**Background**
Coastguard, fire and border teams need to watch an area from small boats and rough tracks, where there is no runway. They want a hand-launched fixed-wing surveillance drone, unarmed and electric. The operator flies its own fleet and pays for its repairs, so damage from ordinary landings must stay cheap.

**Goals**
- Give steady day and night pictures of the ground all round the aircraft while it circles.
- Fly for 2 hours on one battery, and reach 75 km/h against the wind.
- Carry up to 1.8 kg in an exchangeable payload bay, camera equipment included.
- Weigh no more than 7 kg at take-off, so that one person can throw it.
- Land on open ground or on the sea without net, parachute or runway, and survive a sink of 5 m/s on firm ground with its cameras working.
- Go together in the field without tools. Battery, payload and electronics are exchanged the same way.

**Constraints**
- Span up to 3.1 m, for launching from a small deck. Taken apart, no piece may be longer than 1.5 m.
- The operator's chargers serve packs of 21.6 V nominal.
- Salt water, rain, strong sun, and air up to 40 °C.
- 400 aircraft a year, at a price of about €40,000 each with cameras.
- The maker is a small builder of unmanned aircraft with its own moulding and machine shop. It can't laminate composites, and it can pay for fewer than ten injection-moulding tools.

**Design reasoning**

**What the brief asks of the structure**

Landing governs. I size for a 5.5 m/s sink and an estimated take-off mass of 7.9 kg with the payload bay full: ½ × 7.9 × 5.5² = 119 J. Stopping that within about 40 mm means roughly 40 g, and every joint has to bear it.

**1. A wing that can be thrown and packed**

Chords of 346 mm at the hull, 253 at the joints and 182 at the tips, over 2.8 m, give 0.70 m². A one-piece wing breaks the 1.5 m limit. Two halves would fit, but their joint would sit over the payload, where bending is greatest. I use a 1.05 m centre panel and two outer panels.

The outer panels rise about 9 degrees, so the rudder can bank the aircraft. Ailerons would need a servo and a plug in each outer panel.

**2. Foam round bought carbon**

Laminated sandwich skins would be lighter, but the maker can't make them and hand lay-up works against the price. Hull, wing and tail are moulded rigid foam, stiffened by stock carbon tube, strip and rod. The wing shells are 4 mm thick over hollow cells, which breathe through membrane vents.

The wing joiner must be bent, so stock carbon won't do. It is hardened 420 stainless tube, 11.9 mm outside and 10 inside. An outer panel of about 0.37 kg at 40 g weighs 145 N, 0.39 m out: 57 N m. On a section modulus of 83 mm³ that is 690 MPa, against about 1,300 at yield.

**3. Soft pads, and a camera that retracts**

Two hollow EVA pads take the landing. Their walls, 11,700 mm² at 0.25 MPa, give way at 2.9 kN. The 119 J use about 41 of the 47 mm available.

The lowered camera head hangs more than 80 mm below the pads. A fixed head would need legs longer than that, so the head swings 90 degrees aft into the belly. The propeller also reaches 15 mm below the pads; a Hall switch and two magnets let the controller park the blades level.

**4. A hull that floods**

A watertight hull needs three large hatch seals that the crew would open daily. Instead the hull floods and drains through 5 mm holes. Battery, avionics and payload electronics sit in sealed boxes that drop onto blind-mate connectors. Three turning tabs hold them, and the wing presses on the rear of the avionics lid.

**5. The stow drive and its lock**

A landing puts 26 N m on the stowed axis. On the worm wheel's 16 mm radius that is 1.6 kN, far too much for 0.8 module bronze teeth 7 mm wide. A sprung 5 mm bolt enters the arm 35 mm from the pivot and takes 26 / 0.035 = 743 N, or 38 MPa in shear. The worm's 4.6 degree lead holds the arm elsewhere without a brake while friction stays above tan 4.6° = 0.08; a vibration test must show that.

**6. What each axis needs and has**

- Propeller: at 75 km/h, 266 Pa × 0.70 m² × an assumed drag coefficient of 0.05 is 9.3 N, or 194 W. At 60% efficiency that takes 320 W. The motor gives 0.6 N m at 8,000 rpm, 500 W.
- Stow: gravity asks 26 / 40 = 0.65 N m on the stowed arm and about 0.75 midway; rated 1.3 N m.
- Pan: at most 0.96 kg at about 40 mm radius, brought to 120 deg/s in 0.1 s, takes 0.03 N m; rated 0.07. Seal drag comes on top and must be measured.
- Tilt: a 0.47 kg head needs half of that from the same motor. A brass weight balances it on its axis.
- Tailplane: about 25 N acting 17 mm ahead of the pivot is 0.4 N m; the servo is rated 0.8. It turns from 15 degrees nose-up to 65 nose-down, to stall the aircraft for landing.
- Rudder: about 4 N at 25 mm is 0.1 N m. It uses the same servo, so the operator stocks one type.

Pan and tilt are driven directly, so there is no gear backlash in the picture. A 6804 and a 6803 bearing carry the pan shaft. The larger sees an estimated 1,020 N in a landing, against a static rating of about 1,900 N.

**7. Energy and supply**

The chargers fix six cells in series. Five in parallel give 30 × 3.6 V × 3.5 Ah = 378 Wh, which allows 189 W for two hours. Six would give 454 Wh, or 227 W, but add 6 × 48 g = 0.29 kg to an aircraft that is too heavy already. The aft column of the cell holders stays empty, which keeps the pack's weight forward. At peak the motor draws 900 W / 21.6 V = 42 A and the rest 6 A, so each of five cells gives 9.6 A, where six would give 8; the cell is therefore a type that is permitted 10 A. That is only 4% more, and a freshly charged pack drives a higher current, so the speed controller must limit it. Motor and avionics have separate fused branches, so a motor trip leaves the aircraft gliding under control.

**Bought parts**

Motor, speed controller, propeller, servos, torque motors, stow gear motor, lock solenoid, encoders, slip ring, bearings, seals, cameras, radio, cells, connectors and carbon stock.

**Making**

- Hull, wing and tail: moulded foam. Hull halves, fin and tailplane are foamed round their inserts; the wing shells are bonded round their spars.
- 22 designs of nylon fitting, such as trays, cowl and tail block: sintered, because 400 a year doesn't repay a tool for each. Bores that hold tubes or bushes open at an end so powder can leave.
- Sealed boxes, lids, head shells and yoke covers: injection-moulded polycarbonate with draft. Each head shell and yoke cover serves both sides, which saves two tools and leaves eight.
- Gimbal: turned and milled 6061-T6, with laser-cut side plates.
- Worm: turned 420 stainless, hardened. Wheel: hobbed phosphor bronze.
- Gaskets and wing ribs: laser-cut sheet.

**Leads and hoses**

- Motor leads run forward under the battery. A flat 2 mm lead runs aft inside the starboard wall.
- The tail lead lies in a groove outside the port wall. The air-speed hose and antenna lead run inside the boom.
- The pan axis turns endlessly through a six-way slip ring. The tilt lead winds two and a half turns about its axis, so 100 degrees of tilt only tighten or loosen the coil.

**Assembly and service**

1. Place trays, seats, tail block and fin in the starboard hull half; lay the leads; bond on the port half.
2. Fit the tail servo and rod, then pads, nose frame, motor, cowl and propeller.
3. Build and seal battery, avionics and payload. The camera face goes on after the head's lead is plugged in.
4. Connect the tail lead, antenna lead and air-speed hose to the avionics by hand, and lower the three modules. Screw on the tabs, which then stay on the hull, and turn them.
5. Fit the centre wing with thumb screws, plug in the outer panels until they latch, and fit the tailplane with thumb screws.

In the field only steps 4 and 5 are repeated. The wing and tailplane screws are nylon and cheap to replace.

**Check against the brief**

- Span 3.1 m: met, 2.8 m. Longest piece 1.5 m: met, the hull with its tail fitting is 1.36 m.
- Take-off mass 7 kg: missed. The estimate is 7.5 kg with this camera unit, which weighs about 1.4 kg: 0.96 kg that swings and some 0.4 kg of frame, drive and lid. With the full 1.8 kg in the bay it is 7.9 kg; solid foam walls and the steel joiners are part of the price of not laminating. The pack can't give up another string: its 378 Wh are 2.1 hours at 180 W. The 0.9 kg too many must come out of the foam and the fittings, by hollowing them or by a lighter grade; whether they can spare it isn't shown, and balance and strength in a landing have to be worked out again.
- One-person throw: to be tested. At a lift coefficient of 1.2 it stalls near 12 m/s, so it needs wind and full thrust. A throw in still air isn't shown: the speed gained under thrust has to be worked out, and the wing enlarged if it falls short. A 380 mm propeller at full thrust can cut the thrower, who must therefore hold the hull under the wing, a quarter of a metre behind the blades; the operator enables the motor only at the thrower's call, with nobody ahead. Starting it after the throw would be too late: at an assumed 8 m/s the wing carries 8² / 12² = 44% of the weight, and the aircraft falls 2 m in 0.85 s.
- 2 hours: to be tested. At 14 m/s, an assumed 6.4 N of drag and 60% efficiency take 150 W; with 30 W of electronics that is 2.1 hours. That leaves 5% to spare, so the test must include the climb and worn cells. A pack worn by more than that misses the 2 hours, so drag or the electronics' draw must come down.
- 75 km/h: to be tested; the power is there.
- Day and night pictures all round: daylight, low-light and thermal cameras, endless pan, and tilt from 10 degrees up to 90 down. Steadiness is to be tested.
- 1.8 kg payload: missed within the 7 kg, as counted above. The seats are to be tested; at 40 g it puts 706 N on them.
- 5 m/s sink: to be drop-tested; by calculation it uses 34 of 47 mm if both pads land together. One pad landing first, and EVA softened by heat, have still to be calculated. On hard ground, a sink above about 5.9 m/s reaches the hull's sill.
- No tools in the field: met, but the centre wing must come off before payload or avionics can be lifted out.
- 21.6 V: met, 6 × 3.6 V.
- Fewer than ten injection-moulding tools: met, eight.
- Landing on the sea, floating and salt water: to be tested. The bare 420 worm would pit and needs a coating.
- Rain and strong sun: not shown. Foam, nylon and polycarbonate need UV-stable grades or paint, then weathering tests.
- 40 °C: to be tested. With all loads at peak in 45 °C air, the tilt driver is estimated at 122 of its permitted 125 °C. Three degrees don't cover an estimate's error: the driver needs a better heat path.
- Price: not costed. Moulded foam, sintered fittings and shared tools serve it.

Two weak spots remain. The pads are bonded, so replacing one means cutting glue; cheap repairs need a fixing that comes apart. A failed stow drive leaves the camera to land first; the arm needs a release that lets it fold aft. Neither is drawn yet.

The model that follows doesn't yet have the lighter foam and fittings. They hold up its release until they are drawn and the mass is added up again with 1.8 kg in the bay. Nobody throws the aircraft before the grip and the motor's start and stop have been proved with the propeller off.

design.py (build123d, millimetres) builds the pieces and their assembly, and ends with product, the parts list, where each made piece names the folder of its shop programs. Its other words: bodies: what moves as one, the first standing still; joins: how the copies of a body hold; joints: a tree, each at 0 in the pose drawn; loops: pins that close a linkage; couples: gears, screws, belts and cables; cables: drawn only; order: each copy with the way it comes from, and how far; show: about six seconds of the product at work; stands: false if it is held, hung or bolted down; yearly: how many are made in a year; spec: the ratings, loads, sizes and flows of such a product; drives: what moves each axis; tools: tool points with their payload; balances: it walks, flies, swims or balances. Part 1 of 5:

FILE: design.py
"""Hand-launched observation aircraft with a retractable camera gimbal.

x runs aft from the propeller, y to starboard, z up. Hull, wing and tail pieces are built on the aircraft's datum,
modules and joint pieces on their own axes.
"""
import math
from functools import cache

from build123d import *

# The stalled aircraft lands at 5.5 m/s. Its soft pads give 47 mm at 3 kN, which is 40 g: the longerons, the wing's joiners and the payload's lid and lock are sized for that.

# ---- Hull: x, half width, bottom, top, top corner radius, bottom corner radius (pads included)
HULL_ROWS = [
    (30, 33, 235, 301, 32, 32), (36, 41, 219, 306, 32, 36), (50, 49, 190, 311, 28, 43), (75, 55, 150, 317, 22, 49),
    (110, 59, 109, 322, 16, 50), (150, 60, 93, 323, 14, 46), (200, 60, 100, 323, 14, 36), (255, 60, 118, 323, 14, 22),
    (350, 60, 112, 318, 12, 24), (455, 60, 94, 314, 11, 40), (510, 60, 94, 313, 11, 45), (570, 60, 108, 313, 11, 45),
    (640, 59, 135, 312, 11, 40), (715, 55, 162, 311, 11, 32), (850, 46, 186, 305, 11, 28), (1000, 35, 212, 298, 10, 22),
    (1120, 27, 233, 294, 9, 17), (1240, 18, 253, 290, 8, 12)]
NOSE_ROOM_ROWS = [(29, 29.5, 238.5, 297.5, 29, 29), (31, 29.5, 238.5, 297.5, 29, 29), (50, 34, 222, 300, 20, 24), (80, 44, 202, 306, 16, 20), (110, 47, 200, 310, 12, 12)]
CAGE, CAGE_WALL = [(29.5, 190), (29.5, 302), (36, 302), (76, 272), (76, 190)], 1.7  # side view of the nose frame's liner
DUCT_HALF, DUCT_RAMP = 24, [(96, 208), (96, 201), (116, 183)]  # cooling air leaves under the battery
NOSE_X, BOOM_END, HULL_HALF, HULL_TOP = 30, 1240, 60, 323
SILL_Z, SEAM_Z, SADDLE_Z = 140, 170, 310
FRONT_PAD_LINE = [(20, 220), (47, 220), (66, 193), (85, 178), (93, 190), (145, 177), (250, 177)]
REAR_PAD_LINE = [(455, 178), (600, 162), (668, 161), (706, 142)]
PAD_HOLLOWS, PAD_HALF, PAD_WALL = {"front": ((106, 240), 150), "rear": ((465, 600), 485)}, 49, 10  # length of the hollow and x of its drain
BATTERY_BAY, PAYLOAD_BAY, AVIONICS_BAY, REAR_POCKET = (118, 246), (253, 473), (481, 668), (668, 702)
BATTERY_BAY_HALF, BAY_HALF, POCKET_HALF, POCKET_Z = 47, 52, 42, 262
FLOOR_Z, CHANNEL_Z, STEP_Z = 194, 183, 286
OPENING = (259, 446)  # the gimbal passes here
CHANNELS = [(126, 136), (226, 236), (473, 506), (560, 570)]
DRAIN_D, BOOM_WALL, BOOM_START = 5, 7, 686
BOTTOM_DRAINS, BOTTOM_DRAIN_Y = (131, 565, BOOM_START + 3.5), 24  # the last pair is at the low point of the boom
SIDE_DRAINS = [(231, 186), (490, 186), (690, 199)]
SINK_WINDOW, SINK_WINDOW_Z, SINK_RAMP = (538, 646), (213, 272), 12
LONGERON_T, LONGERON_H, LONGERON_START = 2, 10, 150  # carbon strips in the side walls, along the upper and lower edge of the sink's window
LONGERONS = {"upper": (SINK_WINDOW_Z[1], 1075), "lower": (SINK_WINDOW_Z[0] - LONGERON_H, 850)}  # z of the underside, x of the end: under the fin; past the keel tube's start
LONGERON_KNEE, LONGERON_BEND, BOOM_TAPER = 644, 900, 4  # x and radius of the curve in which they follow the boom, and its angle
SILL_BAR, SILL_BAR_X, SILL_BAR_Z = 5, (252, 452), 146.5  # square carbon tubes beside the gimbal's opening
KEEL_START, KEEL_RISE, KEEL_L, KEEL_TUBE_D, AFT_LEAD_T = (690, 0, 166.5), 10, 586, 10, 2  # the keel tube rises at this angle into the tail block
FLOOR_T, GUIDE_H, GUIDE_PLAY, GUIDE_WALL = 3, (12, 30), 0.4, 2  # trays: the guides stand upright to the first height and flare to the second
SEAT_Z, SEAT_END, SEAT_HALF, TOE = (178, 204), 262.5, 48.5, (2, 4, 10)  # front seat of the payload; a cheek's toe: tip, root, length
SEAT_T, SPIGOT_Y, SPIGOT_D, SPIGOT_TIP = 4, 40, 8.3, 273  # rear seat, and the spigots of the payload's lid in it
GROOVE = [(690, 288), (1100, 275)]  # tail lead, port side
COWL, COWL_Z, COWL_WALL = (NOSE_X, 110), 269, 2
COWL_SCREWS = [(46, 38, 276), (103, 51, 289)]  # x, y of the lug's face, z
TABS = [(114, HULL_TOP, 0), (249.5, HULL_TOP, 90), (477, 303.5, 90)]  # x, seat, angle when locked
TAB_R, TAB_T, TAB_SHOULDER, TAB_EYE, POST_HALF, POST_H = 15, 3.5, 4, (9.5, 4.3), 12, 22
TAB_PEG, TAB_PEG_R = (2.4, 1.3), 8  # stops a tab where its flat frees a module

# ---- Propeller drive; z of its frame points forward
PROP_Z, PROP_R, PROP_PITCH, PROP_T, PROP_ANGLE = 268, 190, 254, 8, -18
RING_D, RING_T, BULKHEAD_D, BULKHEAD_T, BULKHEAD_BORE = 66, 10, 62, 6, 56
RING_PCD, MOTOR_PCD, MOTOR_D, MOTOR_L, MOTOR_SHAFT, MOTOR_COLLAR = 54, 25, 43, 46, 8, 11
INLET_D, INLET_PCD, INLET_STEP = 7, 49, 21  # cooling air enters through the ring, three holes between each two screws
HUB_Z, PROP_SEAT, SHAFT_THREAD, PROP_NUT_H, SPINNER_D, SPINNER_TIP = 11, 16, (20, 37), 9.4, 32, 43  # nut: ISO 7044 M8
DRIVE_PIN, DRIVE_PIN_R, PARK_R, PARK_X = (2, 8), 8, 12.5, 73.5  # the pins keep the blades in line with the parking magnets
ESC_X, ESC_Z, ESC_HOLES = 103, 240, 29

# ---- Wing stations: y, leading edge x, leading edge z, chord, thickness, height of the nose over the flat underside
SPAR_X, SPAR_Z, JOINT_Y, RIB_T = 368, 322, 523, 3
ROOT = (HULL_HALF, 278, SPAR_Z, 346, 38, 12)
CENTRE_END = (JOINT_Y - RIB_T, 297, SPAR_Z, 253, 28, 12)
OUTER_ROOT = (JOINT_Y + RIB_T + 0.2, *CENTRE_END[1:])
TIP = (1400, 370, 457, 182, 20, 10)
TIP_SPAR_X, OUTER_SPAR_L, CENTRE_SPAR_D, OUTER_SPAR_D = 422, 600, 16, 14
CREST, STEP, SHELL = 0.3, 0.68, 4  # crest and end of the upper shell, as parts of the chord
EDGE_T = 3  # blunt trailing edges
FOIL_AFT = [(0.4, 0.975), (0.5, 0.9), (0.6, 0.78), (STEP, 0.665), (0.8, 0.445), (0.9, 0.235), (1, 0)]  # Clark Y
CENTRE_CELLS, OUTER_CELLS = [(75, 265), (275, 470)], [(560, 820), (830, 1090), (1100, 1370)]
BREATHER_D, BREATHER_OFF, BREATHER_TURN, CENTRE_VENT_X = 4, 23, 680, 420  # channels join the cells of a panel: beside the spar, and round the outer spar's end
SPAR_BORE, JOINER_D, JOINER_BORE, JOINER_LEG, JOINER_BEND, WING_PIN_X = 12, 11.9, 10, 130, 60, 450  # the joiner is ground to slide in the bore
LATCH_X, LATCH_Y, LATCH_W, LATCH_ROOM = 391, (481, 535), 10, 8.5
LATCH_RECESS_END = LATCH_Y[1] + 2
LATCH_LEAF, LATCH_WINDOW, LATCH_CATCH = (2.5, 5.5), (2.5, 7.7), 1.5  # from the wing's underside
SADDLE_FOOT = LONGERONS["upper"][0] + LONGERON_H  # the hard points of the wing screws are bonded to the upper longerons
WING_SCREWS, WING_SCREW_Y = [(391, 38.5, 45), (560, 18.5, 25)], 55.5  # x, height of the bush, screw length

# ---- Tail. Fin: z, leading edge, trailing edge, thickness. Tailplane: y, leading edge, trailing edge, thickness
FIN_ROWS = [(284, 990, 1304, 24), (300, 990, 1304, 24), (320, 1012, 1300, 23.5), (358, 1035, 1293, 22), (548, 1112, 1256, 13.5), (568, 1126, 1252, 12), (575, 1146, 1250, 9)]
RUDDER_X, RUDDER_Z, RUDDER_GAP, HINGE_ZS = 1220, 306, 1.5, (345, 440, 535)
FIN_FOOT, FIN_RAKE, FIN_SPAR_X, FIN_SPAR_Z, FIN_SPAR_D = FIN_ROWS[0][0], 17, 1066, (241, 530), 8  # x at the foot; the spar runs on down to the keel
FIN_FLOOR, FIN_FLOOR_T, FIN_FRAME, FIN_SEAT, LIMBER_H = (984, 1078), 8, (-9, 13), (1140, 1180), 3.5  # in the boom: the socket's floor, a frame about the spar and a rear seat
PITOT_X, PITOT_Z, PITOT_TIP = (1106, 1120), (541, 555), 1095
PITOT_D, PITOT_WALL, PITOT_BEND, PITOT_AHEAD, PITOT_STUB_Z, HOSE_D = 3, 0.5, 9, 14, 266, 4  # one tube runs down ahead of the spar; a 2.4 x 4 hose is pushed on its end
ANTENNA_X, ANTENNA_D, ANTENNA_Z = 1194, 6, (284, 490)  # upright in the fin; its upper half radiates
TAIL_X, TAIL_Z, TAIL_ROWS = 1300, 271, [(100, 1232, 1407, 16), (408, 1278, 1368, 8)]
TAIL_NOTCH, TAIL_NOTCH_HALF, TAIL_SPAR_X, TAIL_SPAR_D, TAIL_SPAR_HALF = 1312, 20.5, 1322, 5, 330
TRAY_END, TRAY_HALF, TRAY_Z, TRAY_T, TRAY_RIB, CRADLE_HALF, ROD_SLOT_Z = 1344, 40, 266, 4, (10, 5), 11.7, 274.5
FORK_HALF, FORK_DEPTH, EYE_D, TAIL_PIN, TAIL_BUSH = 18, 14, 16, (5, 40), (5, 7, 5, 11, 1)  # the fork is as wide as the boom's end
TAIL_SCREWS, TAIL_BOSS, TAIL_PEG, TAIL_KNOB_H = [(1308, -32), (1308, 32)], (13, 13.5), (9, 4.5), 13  # the knobs pass under the rudder
TAIL_SLOT = 0.6  # the port peg locates the tailplane and the starboard one only squares it
RUDDER_SERVO, TAIL_SERVO = (1162, -2.5, 332), (1102, -5, 262)  # underside of the ears, on the output's axis
HATCH, HATCH_Z, HATCH_WALL = (1082, 1140), (252, 281), 1.6  # over the tail servo, starboard
SERVO_X, SERVO_HALF, SERVO_DOWN, SERVO_HOLES = (-27, 9), 7.5, 17, (-30.5, 12.5)
ARM_R, ARM_Z, LINK_T, LINK_L, LINK_THREAD, HORN_LEAN, HORN_T, ROD_D = 14, (8.5, 11.5), 5, 15, 7, 25, 4, 2

# ---- Battery, on the middle of its floor
BATTERY_X, BATTERY_SIZE, BATTERY_LID, CASE_WALL, DRAFT = 182, (124.4, 91, 124), (125, 92, 5), 2, 0.5
CELL_D, CELL_L, CELL_PITCH, CELL_Y, CELL_ROWS, PACK_Z = 18.4, 65, 19.4, -39, 6, 60.7
HOLDER_T, HOLDER_SIZE, STRAP_T, STRAP_L, STRAP_W = 7, 117.4, 0.3, 87.6, 10
MONITOR_SIZE, MONITOR_Y, BOARD_T = (104, 64), 30, 1.6
PROBE, PROBE_GAP, PROBE_Z = (3, 12), (-CELL_PITCH, CELL_PITCH), 27  # the cells' thermistor lies against a cell, in this gap between four
POWER_PLUG, POWER_PLUG_Y, SIGNAL_PLUG, POWER_SEAT, SIGNAL_SEAT = (70, 12), 34, (60, 12), (74, 18), (64, 16)  # in the module; its mate in the hull
CONTACTS, POWER_PIN, SIGNAL_PIN, PIN_L, POWER_PLUG_H = 10, 3, 1.6, 7, 10
BATTERY_VENT, VENT_D, VENT_T, VENT_HOLE = (0, 28), 10, 0.3, 3
PULL_DISH, PULL_Z, PULL_STRAP, PULL_SCREWS = (100, 24), 2, (92, 15, 1), [(-2 * CELL_PITCH, 0), (2 * CELL_PITCH, 0)]
PULL_LOOP = (66, 19)  # span and height of the room for two fingers

# ---- Avionics, on the middle of its floor
AVIONICS_X, AVIONICS_SIZE, AVIONICS_FLANGE, LID_T, GASKET_T, GASKET_GAP = 575, (166, 86, 105), (182, 102), 2.5, 3, 2
AVIONICS_SCREWS = [(x, y) for x in (-75, -25, 25, 75) for y in (-46.5, 46.5)] + [(x, y) for x in (-86.5, 86.5) for y in (-22, 22)]
AVIONICS_PLUG_X, AVIONICS_BOARD, AVIONICS_BOARD_XS, BOARD_INSET, BOARD_POST = -71, (66, 72), (-28, 43), 4, 8
SINK_AT, SINK_SIZE, SINK_T, FIN_H, FIN_PITCH, SINK_OPENING = (17, 48.5), (116, 68), 2.5, 5, 6, (100, 54)
RADIO_SIZE, RADIO_HOLES = (84, 48, 14), (36, 18)
REAR_PORTS = {"tail": (-24, 86, 12), "antenna": (0, 84, 6.5), "pitot": (10, 92, 5), "vent": (26, 90, 6)}  # y, z, hole
HOLD_PAD, HOLD_PAD_X = (20, 40, 9), 33  # the wing squeezes it, and so holds the rear of the box down

# ---- Payload frame and stow drive
STOW_X, STOW_Z, STOW_SHAFT, PAN_X, TILT_Z, TILT_DOWN = 277, 163.5, 8, 316, 59.5, 25
FRAME_X, FRAME_Z, FRAME_HALF, CHEEK_Y, LID_END = (255, 353), (276, 279), 50, (28, 32), 472
CHEEK_SCREWS, BRACKET_SCREWS, BRACKET_T = (262, 341), [(-6, 29), (7, 29)], 3  # x on the deck; x, z from the pivot
FRAME_SCREWS = [(x, y) for x in (282, 347) for y in (-44, 44)]
GIMBAL_BOARD, GIMBAL_BOARD_X, GIMBAL_BOARD_Z = (64, 72), 304, 283
GLAND_X, PLUG_GLAND_X, DECK_RIBS = 268, 342, (257, 290)
DECK_BEAM, LID_RIB_T, LID_RIB_Y, LID_RIB_H = (349.5, 11), 1.7, 47.5, (19, 12)  # x and depth of the deck's rear rib; the lid's ribs are deepest at the box
GLAND_YS, PLUG_GLAND_YS = {"stow": 21, "pan": 12, "slip ring": 4, "encoder": -4, "lock": -11, "lowered": -16.5, "stowed": -22}, (-4, 4)
THIN_GLANDS = [(GLAND_X, y) for name, y in GLAND_YS.items() if name != "slip ring"]
THICK_GLANDS = [(GLAND_X, GLAND_YS["slip ring"]), *((PLUG_GLAND_X, y) for y in PLUG_GLAND_YS)]
PAYLOAD_PLUG_X, PAYLOAD_TOP = 461, 303.5
MODULE, WHEEL_TEETH, WORM_PITCH_D, WHEEL_W, WHEEL_HUB, WORM_Y = 0.8, 40, 10, 7, 5.5, 41.5
WORM_X, WORM_LEAD = STOW_X + (MODULE * WHEEL_TEETH + WORM_PITCH_D) / 2, math.pi * MODULE
WORM_HELIX = math.degrees(math.atan(MODULE / WORM_PITCH_D))
WORM_HALF, WORM_SHOULDER, WORM_ENDS, BLOCK_Z, COUPLING_Z, STOW_MOTOR_Z = 8, 11.1, (-16, 25.5), (12, 18), (19, 33), 35  # along the worm, from the wheel's level
BLOCK_W, BLOCK_SCREW_X, WORM_BUSH, STOW_BUSH, CROSS_PIN = 16, 4.5, (4, 5.5, 4, 9.5, 0.75), (STOW_SHAFT, 10, 5.5, 15, 1), 3
BUSH_PLAY = 0.07  # the pressed bushes' bores close to E10 in their seats; they are acetal, which hardly swells in the flooded bay
STOP_R, STOP_D, SENSOR_R, STOW_RANGE = 11, 4, 20, 90
LOCK_R, LOCK_BODY, LOCK_NOSE, LOCK_BOLT, LOCK_OUT, LOCK_STROKE = 35, (13, 18), 8, 5, 4.6, 4  # the bolt carries the stowed gimbal in a landing

# ---- Pan unit, from the top of the yoke's bridge; the tilt hubs repeat its bores round a lighter bearing
BRIDGE_Z, BRIDGE_R, PAN_PILOT, PAN_FLANGE_D, PAN_FLANGE_T, PAN_FLANGE_PCD, PAN_BORE = (55, 62), 18, 16, 34, 4.5, 27, 13
MAIN_BEARING, LIP_SEAL, SEAL_Z, BEARING_Z = (20, 27, 4), (22, 28, 4), 0.4, 5  # of the tilt hubs; z from a housing's outer end
PAN_BEARING, TOP_BEARING, PAN_SEAL = (20, 32, 7), (17, 26, 5), (24, 32, 4)  # 6804 and 6803: in a landing they carry the stowed yoke and head, which overhang them
STATOR_D, STATOR_STACK, STATOR_END, STATOR_BORE, ROTOR_D, ROTOR_BORE, ROTOR_L = 38, 6, 3.4, 24.6, 23.8, 17, 10
HOUSING_D, HOUSING_Z, HOUSING_L, STATOR_SEAT, CAP_D, CAP_T, CAP_PCD, CAP_SPIGOTS = 42, 5, 26.5, 14, 54, 4, 48, (2, 1.5)
NUT_D, NUT_H, NUT_PITCH, NUT_COLLAR, ENCODER_T, READER_D, READER_T = 16, 4, 0.75, 20.8, 2, 29, 5
PRELOAD_ROOM, RING_SPACER, AIR_GAP = 0.7, 1, 0.8  # idler hub: for the wave spring; under and over the encoder's ring
NUT_SLOT, LEAD_IN, BOND = (2.5, 1), 0.3, 0.03  # BOND: play for retaining compound
CAP_Z, PAN_STATOR_SEAT = HOUSING_Z + HOUSING_L, STATOR_SEAT + PAN_BEARING[2] - MAIN_BEARING[2]
CAP_ROOM, TOP_BEARING_Z, CAP_COLLAR = (36, 1), 2, 28.6  # CAP_ROOM clears the end windings; z from the cap's lower face
NUT_Z = CAP_Z + TOP_BEARING_Z + TOP_BEARING[2]
STOW_ARM_Z, STOW_ARM_H, STOW_ARM_RIM, STOW_ARM_REGISTER, STOW_ARM_ROOM, PRONG_H, PRONG_Y, PRONG_NOSE = CAP_Z + CAP_T, 16, 4, 3, 13, 13, (19, 27), 7
SLIP_RING_D, SLIP_RING_PCD, PAN_LEAD_R, ENCODER_LEAD = 12.5, 19, 16.6, (-10, 10)
THIN_LEAD, GROMMET_D, THICK_LEAD, LARGE_GROMMET_D = 2, 3.2, 3, 4.5
LEAD_HOLES = [(-PAN_LEAD_R, 0), ENCODER_LEAD]

# ---- Yoke and head, on the tilt axis; the cameras look along -x
YOKE_Y, YOKE_ARM_R, YOKE_ARM_TOP, YOKE_SCREW_X, TRUNNION_PCD, TRUNNION_PILOT, TRUNNION_BORE = (39.5, 43.5), 17, 12, 7, 16, 10, 7
COVER_ROWS = [(-27, 7, 45.5, 3), (-23, 15, 47.5, 5), (-14, 23.5, 49, 7), (0, 27, 49.5, 8), (25, 24, 49.5, 8), (45, 23, 49, 10), (54, 24, 48, 12), (63, 26, 46, 16), (75, 27, 34, 24), (84, 27, 28, 26)]  # z, half length, half width, corner
COVER_WALL, COVER_SCREWS = 1.6, [(-8, 24), (8, 44)]
HEAD_HALF, HEAD_R, HEAD_EDGE, HEAD_WALL, FACE_X, FACE_T = 37, 50, 10, 1.8, -36, 6
FACE_SCREWS = [(y, z) for y in (-30, 30) for z in (-43, 43)]
WINDOWS = {"thermal": (6, 6, 28), "low-light": (10, 37, 12), "illuminator": (-15, 25, 8), "narrow": (-18, -32, 19), "wide": (17, -32, 19)}  # y, z, diameter
FACE_GASKET_T, FACE_GAP = 1, 0.8
WINDOW_T, WINDOW_LAP, FACE_PLATE, FACE_EDGE, FACE_POCKET = 1.5, 1.5, 3, 3, (62, 76, 4)
BENCH_X, BENCH_T, BENCH_SCREWS = -27, 1.5, [(-21, 0), (24, 24), (0, -22)]
CAMERAS = {"thermal": (24, 26, 13), "low-light": (8.6, 14, 16), "illuminator": (6, 8, 9), "narrow": (13, 17, 42), "wide": (13, 17, 24)}  # barrel, body, its length
HUB_FLANGE_D, HUB_FLANGE_T, MOTOR_HUB_L, IDLER_HUB_L = 48, 1.5, 23, 16
HEAD_BOARD, HEAD_BOARD_X = (60, 66), 30
WEIGHT_AT, WEIGHT_D, WEIGHT_L, WEIGHT_SPIGOT = (39.3, 8.5), 15, 57, (4, 4.5)  # x, z; it balances the head on the tilt axis
COIL_X, COIL_R, COIL_Y, COIL_TURNS = 3, 9.5, (-7, 10), 2.5  # the head's lead winds about the tilt axis like a clock spring
LEAD_CLIP, LEAD_CLIP_AT = (6, 5, 6), (5, -17)  # it holds the coil's end on the idler hub
SEAM_FINGERS = [(-18, 0), (-2, 0), (0, 146)]  # x along the top, and turn about the tilt axis

# ---- Where the leads plug into the boards
SOCKETS = {
    "monitor": {"pack plus": (-10, 22), "pack minus": (-4, -22), "out plus": (-24, -22), "out minus": (42, -9), "feed": (-46.5, 7), "return feed": (25.5, -6.6),
                "taps": (16, 27), "status": (45, 7), "probe": (3.5, 27.5)},
    "power": {"bay": (-26, 15), "signals": (-28, -3), "autopilot": (28, 12), "servos": (26, -14)},
    "autopilot": {"power": (-27, 8), "radio": (-12, -29), "satellite": (0, 30), "tail": (-27, -14), "pitot": (23, 12)},
    "gimbal": {"plug": (26, 0), "stow": (-20, 28), "pan": (-21, 19), "slip ring": (-21, 6), "encoder": (-21, -8), "lock": (-21, -18), "sensors": (-20, -27.5)},
    "head": {"low-light": (-6, 28), "illuminator": (6, 28), "thermal": (6, 21), "encoder": (-6, 21), "slip ring": (-5, -21), "motor": (8, -21), "wide": (-6, -28), "narrow": (6, -28)}}
SOCKET_H, WIRE_HOLES = 8, {"plus": 4.4, "minus": 4.4, "feed": 2.15}

CAP_SCREWS = [(CAP_PCD / 2 * math.cos(math.radians(a)), CAP_PCD / 2 * math.sin(math.radians(a))) for a in (30, 150, 210, 330)]

CUT = Mode.SUBTRACT
SIDES = (-1, 1)


# ---------------------------------------------------------------- features

def at(origin, z=(0, 0, 1), x=None):
    """A place: its origin, and where its z and x point."""
    return Plane(origin, x_dir=x, z_dir=z).location


def cut(*solids):
    add(list(solids), mode=CUT)


def about(middle, size):
    return middle - size / 2, middle + size / 2


def both(half):
    return -half, half


def ring(pcd, count, start=45):
    return [(pcd / 2 * math.cos(a), pcd / 2 * math.sin(a)) for a in (math.radians(start + 360 * k / count) for k in range(count))]


def corners(size, inset=BOARD_INSET):
    return [(x * (size[0] / 2 - inset), y * (size[1] / 2 - inset)) for x in SIDES for y in SIDES]


def outline(points, r=0):
    face = Face(Wire.make_polygon(points))
    return face.fillet_2d(r, face.vertices()) if r else face


def block(x, y, z, r=0, taper=0):
    """A block between these limits, with its upright edges rounded; it narrows from its first z to its second by taper."""
    face = outline([(x[0], y[0], z[0]), (x[1], y[0], z[0]), (x[1], y[1], z[0]), (x[0], y[1], z[0])], r)
    if not taper:
        return Solid.extrude(face, (0, 0, z[1] - z[0]))
    lean = abs(z[1] - z[0]) * math.tan(math.radians(taper))
    x, y = sorted(x), sorted(y)
    end = outline([(x[0] + lean, y[0] + lean, z[1]), (x[1] - lean, y[0] + lean, z[1]), (x[1] - lean, y[1] - lean, z[1]), (x[0] + lean, y[1] - lean, z[1])], r)
    start = outline([(x[0], y[0], z[0]), (x[1], y[0], z[0]), (x[1], y[1], z[0]), (x[0], y[1], z[0])], r)
    return Solid.make_loft([start.outer_wire(), end.outer_wire()], ruled=True)


def rod(a, b, d, end_d=None):
    way = Vector(b) - Vector(a)
    plane = Plane(a, z_dir=way)
    return Solid.make_cone(d / 2, end_d / 2, way.length, plane) if end_d else Solid.make_cylinder(d / 2, way.length, plane)


def post(place, z, d, end_d=None):
    return rod((*place, z[0]), (*place, z[1]), d, end_d)


def across(profile, y, r=0):
    """An (x, z) profile drawn across from one y to another."""
    return Solid.extrude(outline([(x, y[0], z) for x, z in profile], r), (0, y[1] - y[0], 0))


def turned(profile):
    """A (diameter, z) profile revolved about z."""
    return Solid.revolve(outline([(d / 2, 0, z) for d, z in profile]), 360, Axis.Z)


def sleeve(bore, d, z, edge=0):
    if not edge:
        return turned([(bore, z[0]), (d, z[0]), (d, z[1]), (bore, z[1])])
    low, high = [(bore, z[0] + edge), (bore + 2 * edge, z[0]), (d - 2 * edge, z[0]), (d, z[0] + edge)], [(d, z[1] - edge), (d - 2 * edge, z[1]), (bore + 2 * edge, z[1]), (bore, z[1] - edge)]
    return turned(low + high)


def lead_in(place, z, d, way=-1):
    """The chamfer at the mouth of a hole that goes in from z."""
    return post(place, (z, z + way * LEAD_IN), d + 2 * LEAD_IN, d)


def countersink(place, z, d, depth, way=-1):
    """The hole for an ISO 10642 screw of size d that goes in from z."""
    head, clear = 2.24 * d + 0.1, d + 0.3
    return turned([(0, z), (head, z), (clear, z + way * (head - clear) / 2), (clear, z + way * depth), (0, z + way * depth)]).moved(Pos(*place))


def smooth(rows, x):
    """The row at x, on curves through the given rows that never overshoot them."""
    rates = [[(v - u) / (b[0] - a[0]) for u, v in zip(a, b)] for a, b in zip(rows, rows[1:])]
    slopes = [rates[0], *([2 * p * q / (p + q) if p * q > 0 else 0 for p, q in zip(a, b)] for a, b in zip(rates, rates[1:])), rates[-1]]
    k = max(0, min(sum(row[0] <= x for row in rows) - 1, len(rows) - 2))
    h = rows[k + 1][0] - rows[k][0]
    t = (x - rows[k][0]) / h
    return [(1 + 2 * t) * (1 - t) ** 2 * a + t * (1 - t) ** 2 * h * p + t * t * (3 - 2 * t) * b + t * t * (t - 1) * h * q
            for a, b, p, q in zip(rows[k], rows[k + 1], slopes[k], slopes[k + 1])]


def rounded_section(half, bottom, top, r_top, r_bottom, spot):
    """Flat sides, top and bottom with blended corners; spot(across, up) places its points."""
    edges, ends = [], []
    for side, z, r, way in ((-1, bottom, r_bottom, 1), (1, bottom, r_bottom, 1), (1, top, r_top, -1), (-1, top, r_top, -1)):
        pull = 0.45 * r
        poles = [spot(side * half, z + way * r), spot(side * half, z + way * pull), spot(side * (half - pull), z), spot(side * (half - r), z)][::-side * way]
        edges.append(Edge.make_bezier(*poles))
        ends.append((poles[0], poles[-1]))
    return Wire([e for k in range(4) for e in (edges[k], Edge.make_line(ends[k][1], ends[(k + 1) % 4][0]))])


def hull_section(x, half, bottom, top, r_top, r_bottom, wall=0):
    return rounded_section(half - wall, bottom + wall, top - wall, max(r_top - wall, 2), max(r_bottom - wall, 2), lambda y, z: Vector(x, y, z))


def hull_loft(start, end, wall=0):
    """The hull's body between two stations, or the room a wall inside it."""
    given = [start, *(row[0] for row in HULL_ROWS if start + 2 < row[0] < end - 2), end]
    xs = sorted(given + [(a + b) / 2 for a, b in zip(given, given[1:])]) if end - start > 150 else [start + (end - start) * k / 30 for k in range(31)]
    return Solid.make_loft([hull_section(x, *smooth(HULL_ROWS, x)[1:], wall) for x in xs])


NOSE_END = HULL_ROWS[5][0]


@cache
def hull_body():
    return hull_loft(NOSE_X, NOSE_END).fuse(hull_loft(NOSE_END, BOOM_END))


# ---------------------------------------------------------------- hull

def pad_zone(line, more=0):
    """All that lies under a pad's upper edge."""
    return across([(line[0][0] - more, line[0][1])] * bool(more) + line + [(line[-1][0] + more, line[-1][1])] * bool(more)
                  + [(line[-1][0] + more, 60), (line[0][0] - more, 60)], both(120))


def pad_hollow(end):
    """Leaves a shell of soft foam that is squeezed in a landing and springs back: the walls of both pads, 11700 mm2, give way at 0.25 MPa."""
    x = PAD_HOLLOWS[end][0]
    return hull_loft(x[0] - 3, x[1] + 3, PAD_WALL) & block(x, both(PAD_HALF), (FLOOR_Z, 80), r=12, taper=1)


def keel(end, line):
    """The tenon under the hull that locates a pad."""
    x = PAD_HOLLOWS[end][0]
    return block((x[0] + 1, x[1] - 1), both(PAD_HALF - 1), (FLOOR_Z, min(z for _, z in line[:2] + line[-1:] if z > 160) - 4), r=12)


def nose_room(wall=0):
    return Solid.make_loft([hull_section(*row, wall) for row in NOSE_ROOM_ROWS], ruled=True)


def longeron(level):
    """The starboard strip, sprung into the mould: flush with the inside of the bays, where the core holds it, then along the boom's wall. Its middle lies on z = 0."""
    y, end = BAY_HALF + LONGERON_T / 2, LONGERONS[level][1]
    with BuildPart() as strip:
        with BuildLine():
            FilletPolyline((LONGERON_START, y), (LONGERON_KNEE, y), (end, y - (end - LONGERON_KNEE) * math.tan(math.radians(BOOM_TAPER))), radius=LONGERON_BEND)
        with BuildSketch(Plane.YZ.offset(LONGERON_START)):
            with Locations((y, 0)):
                Rectangle(LONGERON_T, LONGERON_H)
        sweep()
    return strip.part


def longeron_place(level, side):
    return Pos(0, 0, LONGERONS[level][0] + LONGERON_H / 2) * Rot(90 - 90 * side, 0, 0)


def longeron_beds(side):
    sill = block(SILL_BAR_X, (side * BAY_HALF, side * (BAY_HALF + SILL_BAR)), about(SILL_BAR_Z, SILL_BAR))
    return [*(longeron_place(level, side) * longeron(level) for level in LONGERONS), sill]


KEEL_WAY = Vector(math.cos(math.radians(KEEL_RISE)), 0, math.sin(math.radians(KEEL_RISE)))
FIN_SPAR_WAY = Vector(math.sin(math.radians(FIN_RAKE)), 0, math.cos(math.radians(FIN_RAKE)))


def keel_z(x):
    return KEEL_START[2] + (x - KEEL_START[0]) * KEEL_WAY.Z / KEEL_WAY.X


def keel_bed(d=KEEL_TUBE_D + 0.2, length=KEEL_L):
    return rod(KEEL_START, Vector(KEEL_START) + KEEL_WAY * length, d)


def raked(z, aft=0):
    """The point at this height on the fin's spar, or on a line beside it."""
    return FIN_SPAR_X + aft + (z - FIN_FOOT) * FIN_SPAR_WAY.X / FIN_SPAR_WAY.Z, 0, z


def fin_bed():
    """Stays solid in the boom: the floor of the fin's socket, a frame from wall to wall round the spar, and a seat behind the servo. Water and a lead pass under the frame."""
    feet = [raked(FIN_SPAR_Z[0] - 8, aft)[0] for aft in FIN_FRAME]
    frame = [(x, keel_z(x) + LIMBER_H) for x in feet] + [raked(FIN_FOOT - 4, aft)[::2] for aft in FIN_FRAME[::-1]]
    return [block(FIN_FLOOR, both(60), (FIN_FOOT - FIN_FLOOR_T, 340)), across(frame, both(60)), block(FIN_SEAT, (0, -40), (200, 340))]


def hatch_opening(gap=0):
    (x0, x1), (z0, z1) = HATCH, HATCH_Z
    return across([(x0 + gap, z0 + gap), (x1 - gap, z0 + gap), (x1 - gap, z1 - gap), (x0 + gap, z1 - gap)], (0, 40), r=3 - gap)


def tail_groove():
    faces = [outline([(x, y, z + dz) for y, dz in ((-90, -2.5), (3.5 - half, -2.5), (3.5 - half, 2.5), (-90, 2.5))]).outer_wire()
             for x, z in GROOVE for half in [smooth(HULL_ROWS, x)[1]]]
    return Solid.make_loft(faces, ruled=True)


@cache
def hull_skin():
    with BuildPart() as skin:
        add(hull_body())
        cut(pad_zone(FRONT_PAD_LINE).cut(keel("front", FRONT_PAD_LINE)), pad_zone(REAR_PAD_LINE).cut(keel("rear", REAR_PAD_LINE)))
        belly = (FRONT_PAD_LINE[-1][0], REAR_PAD_LINE[0][0])
        cut(block(belly, both(90), (60, SILL_Z)))
        cut(*(block(belly, (s * (HULL_HALF - 1), s * 90), about(SEAM_Z, 1.6)) for s in SIDES))  # seam over the sill
        x, chord = ROOT[1], ROOT[3]
        saddle = [(x - 2, 340), (x - 2, 319), (x + 8, 315.5), (x + 24, 313), (x + 50, 311), (x + 85, SADDLE_Z - 0.2), (x + chord + 1, SADDLE_Z - 0.2), (x + chord + 8, 340)]
        cut(across(saddle, both(90)))
        cut(block((0, COWL[1]), both(90), (COWL_Z, 340)))
        cut(*(rod((x, -90, z), (x, 90, z), DRAIN_D) for x, z in SIDE_DRAINS))
        x, z = SINK_WINDOW, SINK_WINDOW_Z
        flare = [(x[0], -BAY_HALF + 2), (x[0], -BAY_HALF - 2), (x[0] - SINK_RAMP, -HULL_HALF - 1), (x[1] + SINK_RAMP, -HULL_HALF - 1), (x[1], -BAY_HALF - 2), (x[1], -BAY_HALF + 2)]
        cut(Solid.extrude(outline([(*p, z[0]) for p in flare]), (0, 0, z[1] - z[0])))
        cut(tail_groove())
        cut(*(block(about(x, 20), (-90, y), about(z, 8)) for (x, z), y in zip(GROOVE, (-POCKET_HALF + 4, -12))))
    return skin.part


@cache
def hull_rooms():
    """Bays, channels and pockets; each opens to the middle plane"""
    with BuildPart() as boom:
        add(hull_loft(BOOM_START, BOOM_END + 1, BOOM_WALL))
        cut(block((BOOM_START - 1, REAR_POCKET[1] + 6), both(90), (POCKET_Z - 6, 340)))
        x, y, z = TAIL_SERVO
        cut(block(about(x + 9, 60), (0, -40), (200, z - SERVO_HALF - 1.8)))  # shelf under the servo
        cut(*fin_bed())
    servo = block(about(x + 9, 52.4), (1, y - SERVO_DOWN - 0.3), (z - SERVO_HALF - 1.8, z + SERVO_HALF + 2))
    top = (FLOOR_Z, 340)
    rooms = [
        nose_room(), boom.part, servo, keel_bed(),
        block(BATTERY_BAY, both(BATTERY_BAY_HALF), top, r=5),
        block((BATTERY_BAY[0] - 1, BATTERY_BAY[1] + 1), both(BATTERY_BAY_HALF + 1), (FLOOR_Z - FLOOR_T, FLOOR_Z + GUIDE_H[1]), r=5),  # battery tray
        across([*DUCT_RAMP, (OPENING[0] + 1, CHANNEL_Z), (OPENING[0] + 1, FLOOR_Z), (BATTERY_BAY[0] + 4, FLOOR_Z), (BATTERY_BAY[0] + 4, DUCT_RAMP[0][1])], both(DUCT_HALF)),
        block((CHANNELS[0][0] + 1, CHANNELS[1][1] - 1), (-6, POWER_PLUG_Y + POWER_SEAT[1] / 2 + 0.1), (CHANNEL_Z, FLOOR_Z + 1)),  # battery plug
        *(block(x, both(BATTERY_BAY_HALF - 1), (CHANNEL_Z, FLOOR_Z + 1)) for x in CHANNELS),
        block((PAYLOAD_BAY[0], OPENING[1]), both(BAY_HALF), (FLOOR_Z, STEP_Z + 1), r=3),
        block(PAYLOAD_BAY, both(BAY_HALF), (STEP_Z, 340), r=3),
        block(OPENING, both(BAY_HALF), (SILL_Z - 5, FLOOR_Z + 1), r=3),
        block((PAYLOAD_BAY[0], OPENING[0] + 1), both(SEAT_HALF + 0.1), (SEAT_Z[0], FLOOR_Z + 1)),  # front seat
        block((CHANNELS[1][0], OPENING[1] + 16), (-1, BAY_HALF + AFT_LEAD_T + 0.3), (CHANNEL_Z, FLOOR_Z)),  # flat aft lead, in the starboard wall
        block((OPENING[1] + 6, PAYLOAD_BAY[1] + 0.5), both(BATTERY_BAY_HALF - 1), (CHANNEL_Z, STEP_Z - 10)),  # connector enclosure
        block((OPENING[1] - 4, PAYLOAD_BAY[1]), both(BAY_HALF), (STEP_Z - SEAT_T, STEP_Z + 1), r=3),  # rear seat
        block(about(PAYLOAD_PLUG_X, SIGNAL_SEAT[1] + 0.2), both(BATTERY_BAY_HALF - 1), (STEP_Z - 11, STEP_Z + 1)),
        block(AVIONICS_BAY, both(BAY_HALF), (FLOOR_Z - FLOOR_T, 340), r=4),
        block(about(TABS[2][0], 24), both(BAY_HALF - 5), (PAYLOAD_TOP - 0.1, 340)),
        block((CHANNELS[2][1] - 1, AVIONICS_X + AVIONICS_PLUG_X + SIGNAL_SEAT[1] / 2 + 0.1), both(SIGNAL_SEAT[0] / 2 + 0.1), (CHANNEL_Z, FLOOR_Z + 1)),
        across([(CHANNELS[3][1] - 1, FLOOR_Z - 6), (AVIONICS_BAY[1] - 30, FLOOR_Z + 1), (CHANNELS[3][1] - 1, FLOOR_Z + 1)], both(12)),  # slope to the rear channel
        block((REAR_POCKET[0] - 6, REAR_POCKET[1]), both(POCKET_HALF), (POCKET_Z, 340), r=4),
        block((REAR_POCKET[1] - 2, REAR_POCKET[1] + 10), both(16), (POCKET_Z + 6, POCKET_Z + 32)),
        *(block(about(x, 10), both(POST_HALF + 0.1), (z - POST_H, 340)) for x, z, _ in TABS),
        *(block(about(x, 50.2), both(BAY_HALF + 2), (SADDLE_FOOT, 340)) for x, _, _ in WING_SCREWS),
        *(block(about(x, 24.2), both(HULL_HALF + 5), (SADDLE_Z - 10, 340)) for x, _, _ in WING_SCREWS),
        block(about(RUDDER_SERVO[0] - 41, 9), both(6), (TAIL_Z, 300)),  # rudder lead
        rod(raked(FIN_SPAR_Z[0]), raked(FIN_FOOT + 3), FIN_SPAR_D + 0.2),
        rod(raked(PITOT_STUB_Z, -PITOT_AHEAD), raked(FIN_FOOT + 3, -PITOT_AHEAD), HOSE_D + 2),  # pitot tube and its hose
        block((BOOM_END - 50, BOOM_END + 1), (0, ROD_Y + 3), (ROD_SLOT_Z, TAIL_Z + 14.5)),  # pushrod
        hatch_opening(),
        fin_socket()]
    return rooms


def bottom_drains():
    return [post((x, s * BOTTOM_DRAIN_Y), (SILL_Z, CHANNEL_Z + 1), DRAIN_D) for x in BOTTOM_DRAINS for s in SIDES]


def hull_half(side):
    with BuildPart() as half:
        add(hull_skin())
        cut(block((0, BOOM_END + 9), (0, -side * 99), (0, 400)))
        cut(*hull_rooms(), *bottom_drains(), *longeron_beds(side))
    return half.part


def make_hull_port():
    return hull_half(-1)


def make_hull_starboard():
    return hull_half(1)


def pad_rooms(end):
    return [pad_hollow(end), post((PAD_HOLLOWS[end][1], 0), (120, 80), 8, 6)]  # the hollow and its drain


def pad_skin(line):
    return hull_body() & pad_zone(line)


def make_front_pad():
    with BuildPart() as pad:
        add(pad_skin(FRONT_PAD_LINE))
        cut(*pad_rooms("front"))
    return pad.part


def make_rear_pad():
    with BuildPart() as pad:
        add(pad_skin(REAR_PAD_LINE))
        cut(*pad_rooms("rear"))
    return pad.part


def make_cowl():
    with BuildPart() as cowl:
        add(hull_body() & block((COWL[0] + 0.3, COWL[1] - 0.3), both(90), (COWL_Z + 0.2, 340)))
        bosses = [rod((x, s * (y + 0.1), z), (x, s * 70, z), 8.5) for x, y, z in COWL_SCREWS for s in SIDES]
        cut(hull_loft(NOSE_X, NOSE_END, COWL_WALL).cut(*bosses))
        for x, y, z in COWL_SCREWS:
            cut(*(rod((x, s * (y + 2.1), z), (x, s * 70, z), 6.2) for s in SIDES), rod((x, -70, z), (x, 70, z), 3.2))
    return cowl.part


def make_nose_frame():
    """Bonded into the nose and onto its ledge; carries the motor's ring, the cowl's lugs, the parking sensor and the motor controller"""
    edge = [(COWL[0] + 2, 32), (39, 38), (50, 44), (75, 51), (COWL[1] - 0.5, 55.5)]
    opening = [(0, 28.5), (COWL[0] + 2, 28.5), (50, 33), (75, 41), (ESC_X - 7, 42)]
    screws, sensor = ring(RING_PCD, 4), (PARK_X + 3, PARK_X + 11)
    with BuildPart() as frame:
        with BuildSketch(Plane.XY.offset(COWL_Z)):
            for line, mode in ((edge, Mode.ADD), (opening, CUT)):
                Polygon(*line, *[(x, -y) for x, y in line[::-1]], align=None, mode=mode)
        extrude(amount=2.5, dir=(0, 0, 1))
        add((nose_room(0.1) & across(CAGE, both(60))) - nose_room(CAGE_WALL))
        add([NOSE * sleeve(BULKHEAD_BORE, BULKHEAD_D, (0, BULKHEAD_T), LEAD_IN), *(NOSE * post(p, (0, BULKHEAD_T), 7.2) for p in screws)])
        cut(*(NOSE * post(p, (-1.5, BULKHEAD_T), 4) for p in screws))  # brass inserts M3
        add([along_x((PARK_R, PROP_Z), sensor, 9), block(sensor, (PARK_R, 42), (PROP_Z - 2, COWL_Z + 2.5))])
        cut(along_x((PARK_R, PROP_Z), sensor, 5.1))
        add(block((ESC_X, COWL[1] - 0.5), both(ESC_HOLES + 5), (ESC_Z - 6, COWL_Z + 1)))
        cut(block((ESC_X - 1, COWL[1]), both(ESC_HOLES - 6), (ESC_Z + 6, COWL_Z - 4)))
        for x, y, z in COWL_SCREWS:
            add([block(about(x, 8), (s * (y - 8), s * y), (COWL_Z + 1, z + 4)) for s in SIDES])
            cut(rod((x, -60, z), (x, 60, z), 2.3))
        cut(*(rod((ESC_X - 1, s * ESC_HOLES, ESC_Z), (COWL[1], s * ESC_HOLES, ESC_Z), 4) for s in SIDES))  # brass inserts M3
        cut(*(along_x((s * ESC_HOLES, ESC_Z), (NOSE_X, PARK_X), 6) for s in SIDES))  # the driver reaches their screws through here
    return frame.part


def funnel(module, mouth, r, wall=0):
    """The way of a module's foot into its tray."""
    foot = [size - 2 * (module[2] - GUIDE_H[0]) * DRAFT_SLOPE + GUIDE_PLAY for size in module[:2]]
    rows = [(foot, -FLOOR_T if wall else 0), (foot, GUIDE_H[0]), (mouth, GUIDE_H[1])]
    faces = [outline([(sx * (x / 2 + wall), sy * (y / 2 + wall), z) for sx, sy in ((-1, -1), (1, -1), (1, 1), (-1, 1))], r + wall) for (x, y), z in rows]
    return Solid.make_loft([face.outer_wire() for face in faces], ruled=True)


def tray(body, way, between_guides, window, connector):
    """A floor frame that holds the hull's connector, with a guide at each corner."""
    above, floor = (0, GUIDE_H[1] + 1), (-FLOOR_T - 1, 1)
    with BuildPart() as part:
        add(body)
        cut(way, block(both(between_guides[0]), both(99), above), block(both(99), both(between_guides[1]), above))
        cut(block(*window, floor, r=5), block(*connector, floor, r=2))
    return part.part


def make_battery_tray():
    bay = (BATTERY_BAY[1] - BATTERY_BAY[0], 2 * BATTERY_BAY_HALF)
    body = block(both(bay[0] / 2 + 0.9), both(bay[1] / 2 + 0.9), (-FLOOR_T, GUIDE_H[1]), r=5)
    return tray(body, funnel(BATTERY_SIZE, bay, 4), (50, 33), (both(53), (-39, 20)), (both(POWER_SEAT[0] / 2 + 0.1), about(POWER_PLUG_Y, POWER_SEAT[1] + 0.2)))


def make_avionics_tray():
    mouth, past_sink = (AVIONICS_FLANGE[0] - 0.4, 2 * (BAY_HALF - GUIDE_WALL) - 0.4), SINK_AT[0] + SINK_SIZE[0] / 2 + 1
    return tray(funnel(AVIONICS_SIZE, mouth, 6, GUIDE_WALL), funnel(AVIONICS_SIZE, mouth, 6), (past_sink, 30), ((-58, 77), both(37)),
                (about(AVIONICS_PLUG_X, SIGNAL_SEAT[1] + 0.2), both(SIGNAL_SEAT[0] / 2 + 0.1)))

def make_front_seat():
    """The payload's cheeks stand in its two forks, and their toes hook into it"""
    back, toe, (low, high), (tip, root, length) = PAYLOAD_BAY[0], FRAME_X[0] - 0.3, SEAT_Z, TOE
    middle, half = sum(CHEEK_Y) / 2, CHEEK_T / 2 + 0.3
    fork = [(-half, FLOOR_Z), (half, FLOOR_Z), (half, FLOOR_Z + 4), (half + 2.7, high), (-half - 2.7, high), (-half, FLOOR_Z + 4)]
    with BuildPart() as seat:
        add(across([(back, low), (OPENING[0], low), (OPENING[0], CHANNEL_Z), (toe, CHANNEL_Z), (toe, high), (back + 0.8, high + 4), (back, high + 4)], both(SEAT_HALF)))
        cut(block((back - 1, toe), both(DUCT_HALF), (CHANNEL_Z, FLOOR_Z)))
        for y in both(middle):
            add(block((back, SEAT_END), about(y, 12), SEAT_Z))
            cut(Solid.extrude(outline([(toe, y + dy, z) for dy, z in fork]), (20, 0, 0)))
            cut(across([(toe, FLOOR_Z), (toe, FLOOR_Z - length - 0.5), (toe + tip + 0.5, FLOOR_Z - length - 0.5), (toe + root + 0.6, FLOOR_Z)], about(y, 2 * half)))
    return seat.part


def make_rear_seat():
    """Holds the payload's socket; the lid's spigots find its two holes before the contacts meet, and the lid rests on its posts"""
    with BuildPart() as seat:
        add(block((OPENING[1], PAYLOAD_BAY[1] - 0.1), both(BAY_HALF - 0.2), (STEP_Z - SEAT_T, STEP_Z), r=3))
        for s in SIDES:
            place = (PAYLOAD_PLUG_X, s * SPIGOT_Y)
            add([block(about(PAYLOAD_PLUG_X, 14), (s * (BAY_HALF - 5.5), s * (BAY_HALF - 1.5)), (STEP_Z, PAYLOAD_TOP - LID_T), r=1), post(place, (STEP_Z - 8, STEP_Z), SPIGOT_D + 3.4)])
            cut(post(place, (STEP_Z - 8, STEP_Z), SPIGOT_D + 0.4), post(place, (STEP_Z, STEP_Z - 1), SPIGOT_D + 2.4, SPIGOT_D + 0.4))
        cut(block(about(PAYLOAD_PLUG_X, SIGNAL_SEAT[1] + 0.2), both(SIGNAL_SEAT[0] / 2 + 0.1), (STEP_Z - SEAT_T - 1, STEP_Z + 1), r=2))
    return seat.part


def make_tab_post():
    with BuildPart() as tab_post:
        add(block(both(3.5), both(POST_HALF), (0, -POST_H)))
        Hole(2, 6)  # brass insert M3
        Hole(1.6, 9)
        add(post((0, TAB_PEG_R), (0, TAB_PEG[1]), TAB_PEG[0]))
    return tab_post.part


def make_tab():
    with BuildPart() as tab:
        with BuildSketch():
            Circle(TAB_R)
            with Locations((-4, 0)):
                Rectangle(TAB_R, 2 * TAB_R, align=(Align.MAX, Align.CENTER), mode=CUT)
        extrude(amount=TAB_T)
        chamfer(tab.edges().group_by(Axis.Z)[0].filter_by(GeomType.CIRCLE), 0.5)  # lead-in over the lids
        add(block((6, 13), both(2.5), (1, 6.2), r=1))  # finger rib
        Hole(TAB_SHOULDER / 2 + 0.2)
        with BuildSketch():
            SlotArc(Edge.make_circle(TAB_PEG_R, start_angle=-90, end_angle=90), TAB_PEG[0] + 0.4)  # the post's peg runs here
        extrude(amount=TAB_PEG[1] + 0.3, dir=(0, 0, 1), mode=CUT)
        cut(rod((TAB_EYE[0], -3, TAB_EYE[1]), (TAB_EYE[0], 3, TAB_EYE[1]), 2))
    return tab.part


HANDLE_WIRE, HANDLE_BEND, HANDLE_SIZE, HANDLE_GAP = 1.5, 3, (14, 20), 1


def make_tab_handle():
    """A folding wire loop, hinged along y."""
    long, half = HANDLE_SIZE[0], HANDLE_SIZE[1] / 2
    with BuildPart() as handle:
        with BuildLine():
            FilletPolyline((0, HANDLE_GAP / 2), (0, half), (long, half), (long, -half), (0, -half), (0, -HANDLE_GAP / 2), radius=HANDLE_BEND)
        with BuildSketch(Plane((0, HANDLE_GAP / 2, 0), z_dir=(0, 1, 0))):
            Circle(HANDLE_WIRE / 2)
        sweep()
    return handle.part


def make_saddle_block():
    """Hard point in the side wall, on the wing screw's axis; y points outboard."""
    wall = BAY_HALF - WING_SCREW_Y
    with BuildPart() as saddle:
        add(block(both(12), both(4.2), (0, -10), r=1.5))
        add(block(both(25), (wall, wall + 2), (-0.5, SADDLE_FOOT + 0.1 - SADDLE_Z)))
        Hole(2.5, 8.5)  # brass insert M4
    return saddle.part


# ---------------------------------------------------------------- propeller drive

RING_OUTSIDE = [(RING_D, 0.4), (RING_D, RING_T - 1.5), (RING_D - 3, RING_T)]
RING_BORE = [(BULKHEAD_D + 1, 0.4), (BULKHEAD_D + 0.4, 0.7), (BULKHEAD_D + 0.4, BULKHEAD_T), (13, BULKHEAD_T), (13, RING_T)]
RING_SCREWS = ring(RING_PCD, 4) + ring(MOTOR_PCD, 4, 0)
INLETS = [p for k in (-1, 0, 1) for p in ring(INLET_PCD, 4, k * INLET_STEP)]


def make_motor_mount():
    with BuildPart() as mount:
        add(turned(RING_OUTSIDE + RING_BORE[::-1]))
        cut(*(countersink(p, RING_T, 3, 5) for p in RING_SCREWS), *(post(p, (BULKHEAD_T, RING_T), INLET_D) for p in INLETS))
    return mount.part


SHAFT_TIP, SHAFT_FLAT, DRIVE_PINS = SHAFT_THREAD[1], MOTOR_SHAFT / 2 - 0.5, ring(2 * DRIVE_PIN_R, 2, 0)
HUB_SET_Z, HUB_SET_Y, HUB_TOMMY, SPINNER_SEAT = (HUB_Z + PROP_SEAT) / 2, SHAFT_FLAT + 8, 7, SHAFT_TIP + 2.5
HUB_OUTSIDE = [(SPINNER_D - 1, HUB_Z), (SPINNER_D, HUB_Z + 0.5), (SPINNER_D, PROP_SEAT)]


def make_propeller_hub():
    """The nut clamps it, with the propeller, against the collar of the motor's shaft; the set screw clocks it."""
    rim = SPINNER_D / 2
    with BuildPart() as hub:
        add(turned([(MOTOR_SHAFT, HUB_Z), *HUB_OUTSIDE, (MOTOR_SHAFT, PROP_SEAT)]))
        cut(rod((0, 0, HUB_SET_Z), (0, HUB_SET_Y, HUB_SET_Z), 3), rod((0, HUB_SET_Y, HUB_SET_Z), (0, rim, HUB_SET_Z), 3.2))  # set screw M3
        cut(rod((0, -rim, HUB_SET_Z), (0, HUB_TOMMY - rim, HUB_SET_Z), 3.2))  # a tommy bar holds it while the nut is tightened
        cut(*(post(p, (HUB_Z, PROP_SEAT), DRIVE_PIN[0]) for p in DRIVE_PINS))
    return hub.part


def make_spinner():
    r, shoulder = SPINNER_D / 2, PROP_SEAT + 3
    with BuildPart() as spinner:
        for wall, mode in ((0, Mode.ADD), (2, CUT)):
            with BuildSketch(Plane.XZ):
                with BuildLine():
                    Polyline((0, SPINNER_TIP - wall), (0, PROP_SEAT + 0.2), (r - wall, PROP_SEAT + 0.2), (r - wall, shoulder))
                    EllipticalCenterArc((0, shoulder), r - wall, SPINNER_TIP - shoulder - wall, start_angle=0, arc_size=90)
                make_face()
            revolve(axis=Axis.Z, mode=mode)
        add(post((0, 0), (SHAFT_TIP, SPINNER_TIP - 1), 9))
        cut(post((0, 0), (SHAFT_TIP, SPINNER_TIP), 3.2), post((0, 0), (SPINNER_SEAT, SPINNER_TIP), 6))
        cut(block(both(30), both(9.5), (PROP_SEAT, PROP_SEAT + PROP_T + 0.6)))  # blade slots
    return spinner.part


def make_propeller():
    mid = PROP_SEAT + PROP_T / 2
    stations = [(8, 15, 7.6, 0), (17, 16, 7, 0.1), (30, 21, 5.5, 0.75), (50, 29, 4.6, 1), (80, 33, 3.8, 1), (115, 31, 3, 1), (150, 25, 2.4, 1), (178, 17, 1.8, 1), (PROP_R, 9, 1.4, 1)]  # radius, chord, thickness, share of the pitch
    sections = [at((r, 0, mid), (1, 0, 0), (0, 1, 0)) * Rot(0, 0, share * math.degrees(math.atan(PROP_PITCH / (2 * math.pi * r)))) * Wire(Edge.make_ellipse(chord / 2, t / 2))
                for r, chord, t, share in stations]
    blade = Solid.make_loft(sections)
    with BuildPart() as propeller:
        add(post((0, 0), (PROP_SEAT, PROP_SEAT + PROP_T), 23))
        add([blade, blade.rotate(Axis.Z, 180)])
        cut(post((0, 0), (0, 40), MOTOR_SHAFT + 0.1), lead_in((0, 0), PROP_SEAT, MOTOR_SHAFT + 0.1, 1))
        cut(*(post(p, (PROP_SEAT, PROP_SEAT + 5), DRIVE_PIN[0] + 0.2) for p in DRIVE_PINS))
    return propeller.part


def make_motor_stator():
    face = BULKHEAD_T
    with BuildPart() as stator:
        add(turned([(MOTOR_SHAFT + 0.1, face), (MOTOR_D - 4, face), (MOTOR_D - 1, face - 2), (MOTOR_D - 1, face - 7), (14, face - 7), (14, face - 9),
                    (36, face - 9), (36, face - MOTOR_L + 7), (14, face - MOTOR_L + 7), (14, face - MOTOR_L + 4.2), (MOTOR_SHAFT + 0.1, face - MOTOR_L + 4.2)]))
        cut(*(post(p, (face, face - 6.5), 3) for p in ring(MOTOR_PCD, 4, 0)))
    return stator.part


def make_motor_rotor():
    face, back, shaft = BULKHEAD_T, BULKHEAD_T - MOTOR_L, MOTOR_SHAFT - 0.02
    with BuildPart() as rotor:
        add(turned([(0, back), (MOTOR_D - 6, back), (MOTOR_D, back + 3), (MOTOR_D, face - 8), (37, face - 8), (37, back + 4), (shaft, back + 4),
                    (shaft, face + 0.3), (MOTOR_COLLAR, face + 0.3), (MOTOR_COLLAR, HUB_Z), (shaft, HUB_Z), (shaft, SHAFT_THREAD[0]),
                    (MOTOR_SHAFT, SHAFT_THREAD[0]), (MOTOR_SHAFT, SHAFT_TIP - 0.8), (MOTOR_SHAFT - 1.6, SHAFT_TIP), (0, SHAFT_TIP)]))
        cut(*(post(p, (back, back + 4), 7) for p in ring(25, 6, 30)), post((0, 0), (SHAFT_TIP - 7.5, SHAFT_TIP), 3))
        cut(block(both(3), (SHAFT_FLAT, MOTOR_SHAFT), about(HUB_SET_Z, 4)))  # flat for the set screw
    return rotor.part


def make_motor_controller():
    with BuildPart() as controller:
        add(block(both(24), both(17), (0, 12), r=2))
        add(block(both(ESC_HOLES + 4), both(5), (0, 3), r=2))
        cut(*(block(about(x, 2), both(18), (9, 13)) for x in range(-20, 21, 4)))  # the air runs down between the fins
        cut(*(post((s * ESC_HOLES, 0), (0, 7), 3.2) for s in SIDES))
    return controller.part


# ---------------------------------------------------------------- wing

def between(a, b, y):
    return [u + (v - u) * (y - a[0]) / (b[0] - a[0]) for u, v in zip(a, b)]


def mirrored(station):
    return (-station[0], *station[1:])


def wing_points(station):
    """Upper line to the step, upper line behind it and the nose's underside, each from ahead."""
    y, x, z, chord, thick, nose = station
    turns = [k * math.pi / 12 for k in range(7)]
    front = lambda rise: [Vector(x + CREST * chord * (1 - math.cos(t)), y, z + rise * math.sin(t)) for t in turns]
    aft = [Vector(x + s * chord, y, z - nose + EDGE_T + (thick - EDGE_T) * h) for s, h in FOIL_AFT]
    k = [s for s, _ in FOIL_AFT].index(STEP)
    return front(thick - nose) + aft[:k + 1], aft[k:], front(-nose)


def fair(points):
    return Edge.make_spline(points, parameters=list(range(len(points))))


def wing_section(station, shell):
    upper, aft, under = wing_points(station)
    foot, edge = Vector(aft[0].X, aft[0].Y, upper[0].Z), aft[-1] - Vector(0, 0, EDGE_T)
    lower = [fair(aft), Edge.make_line(aft[-1], edge), Edge.make_line(edge, under[-1]), fair(under[::-1])]
    if shell == "upper":
        return Wire([fair(upper), Edge.make_line(upper[-1], foot), Edge.make_line(foot, upper[0])])
    if shell == "lower":
        return Wire([Edge.make_line(upper[0], foot), Edge.make_line(foot, aft[0]), *lower])
    return Wire([fair(upper), *lower])
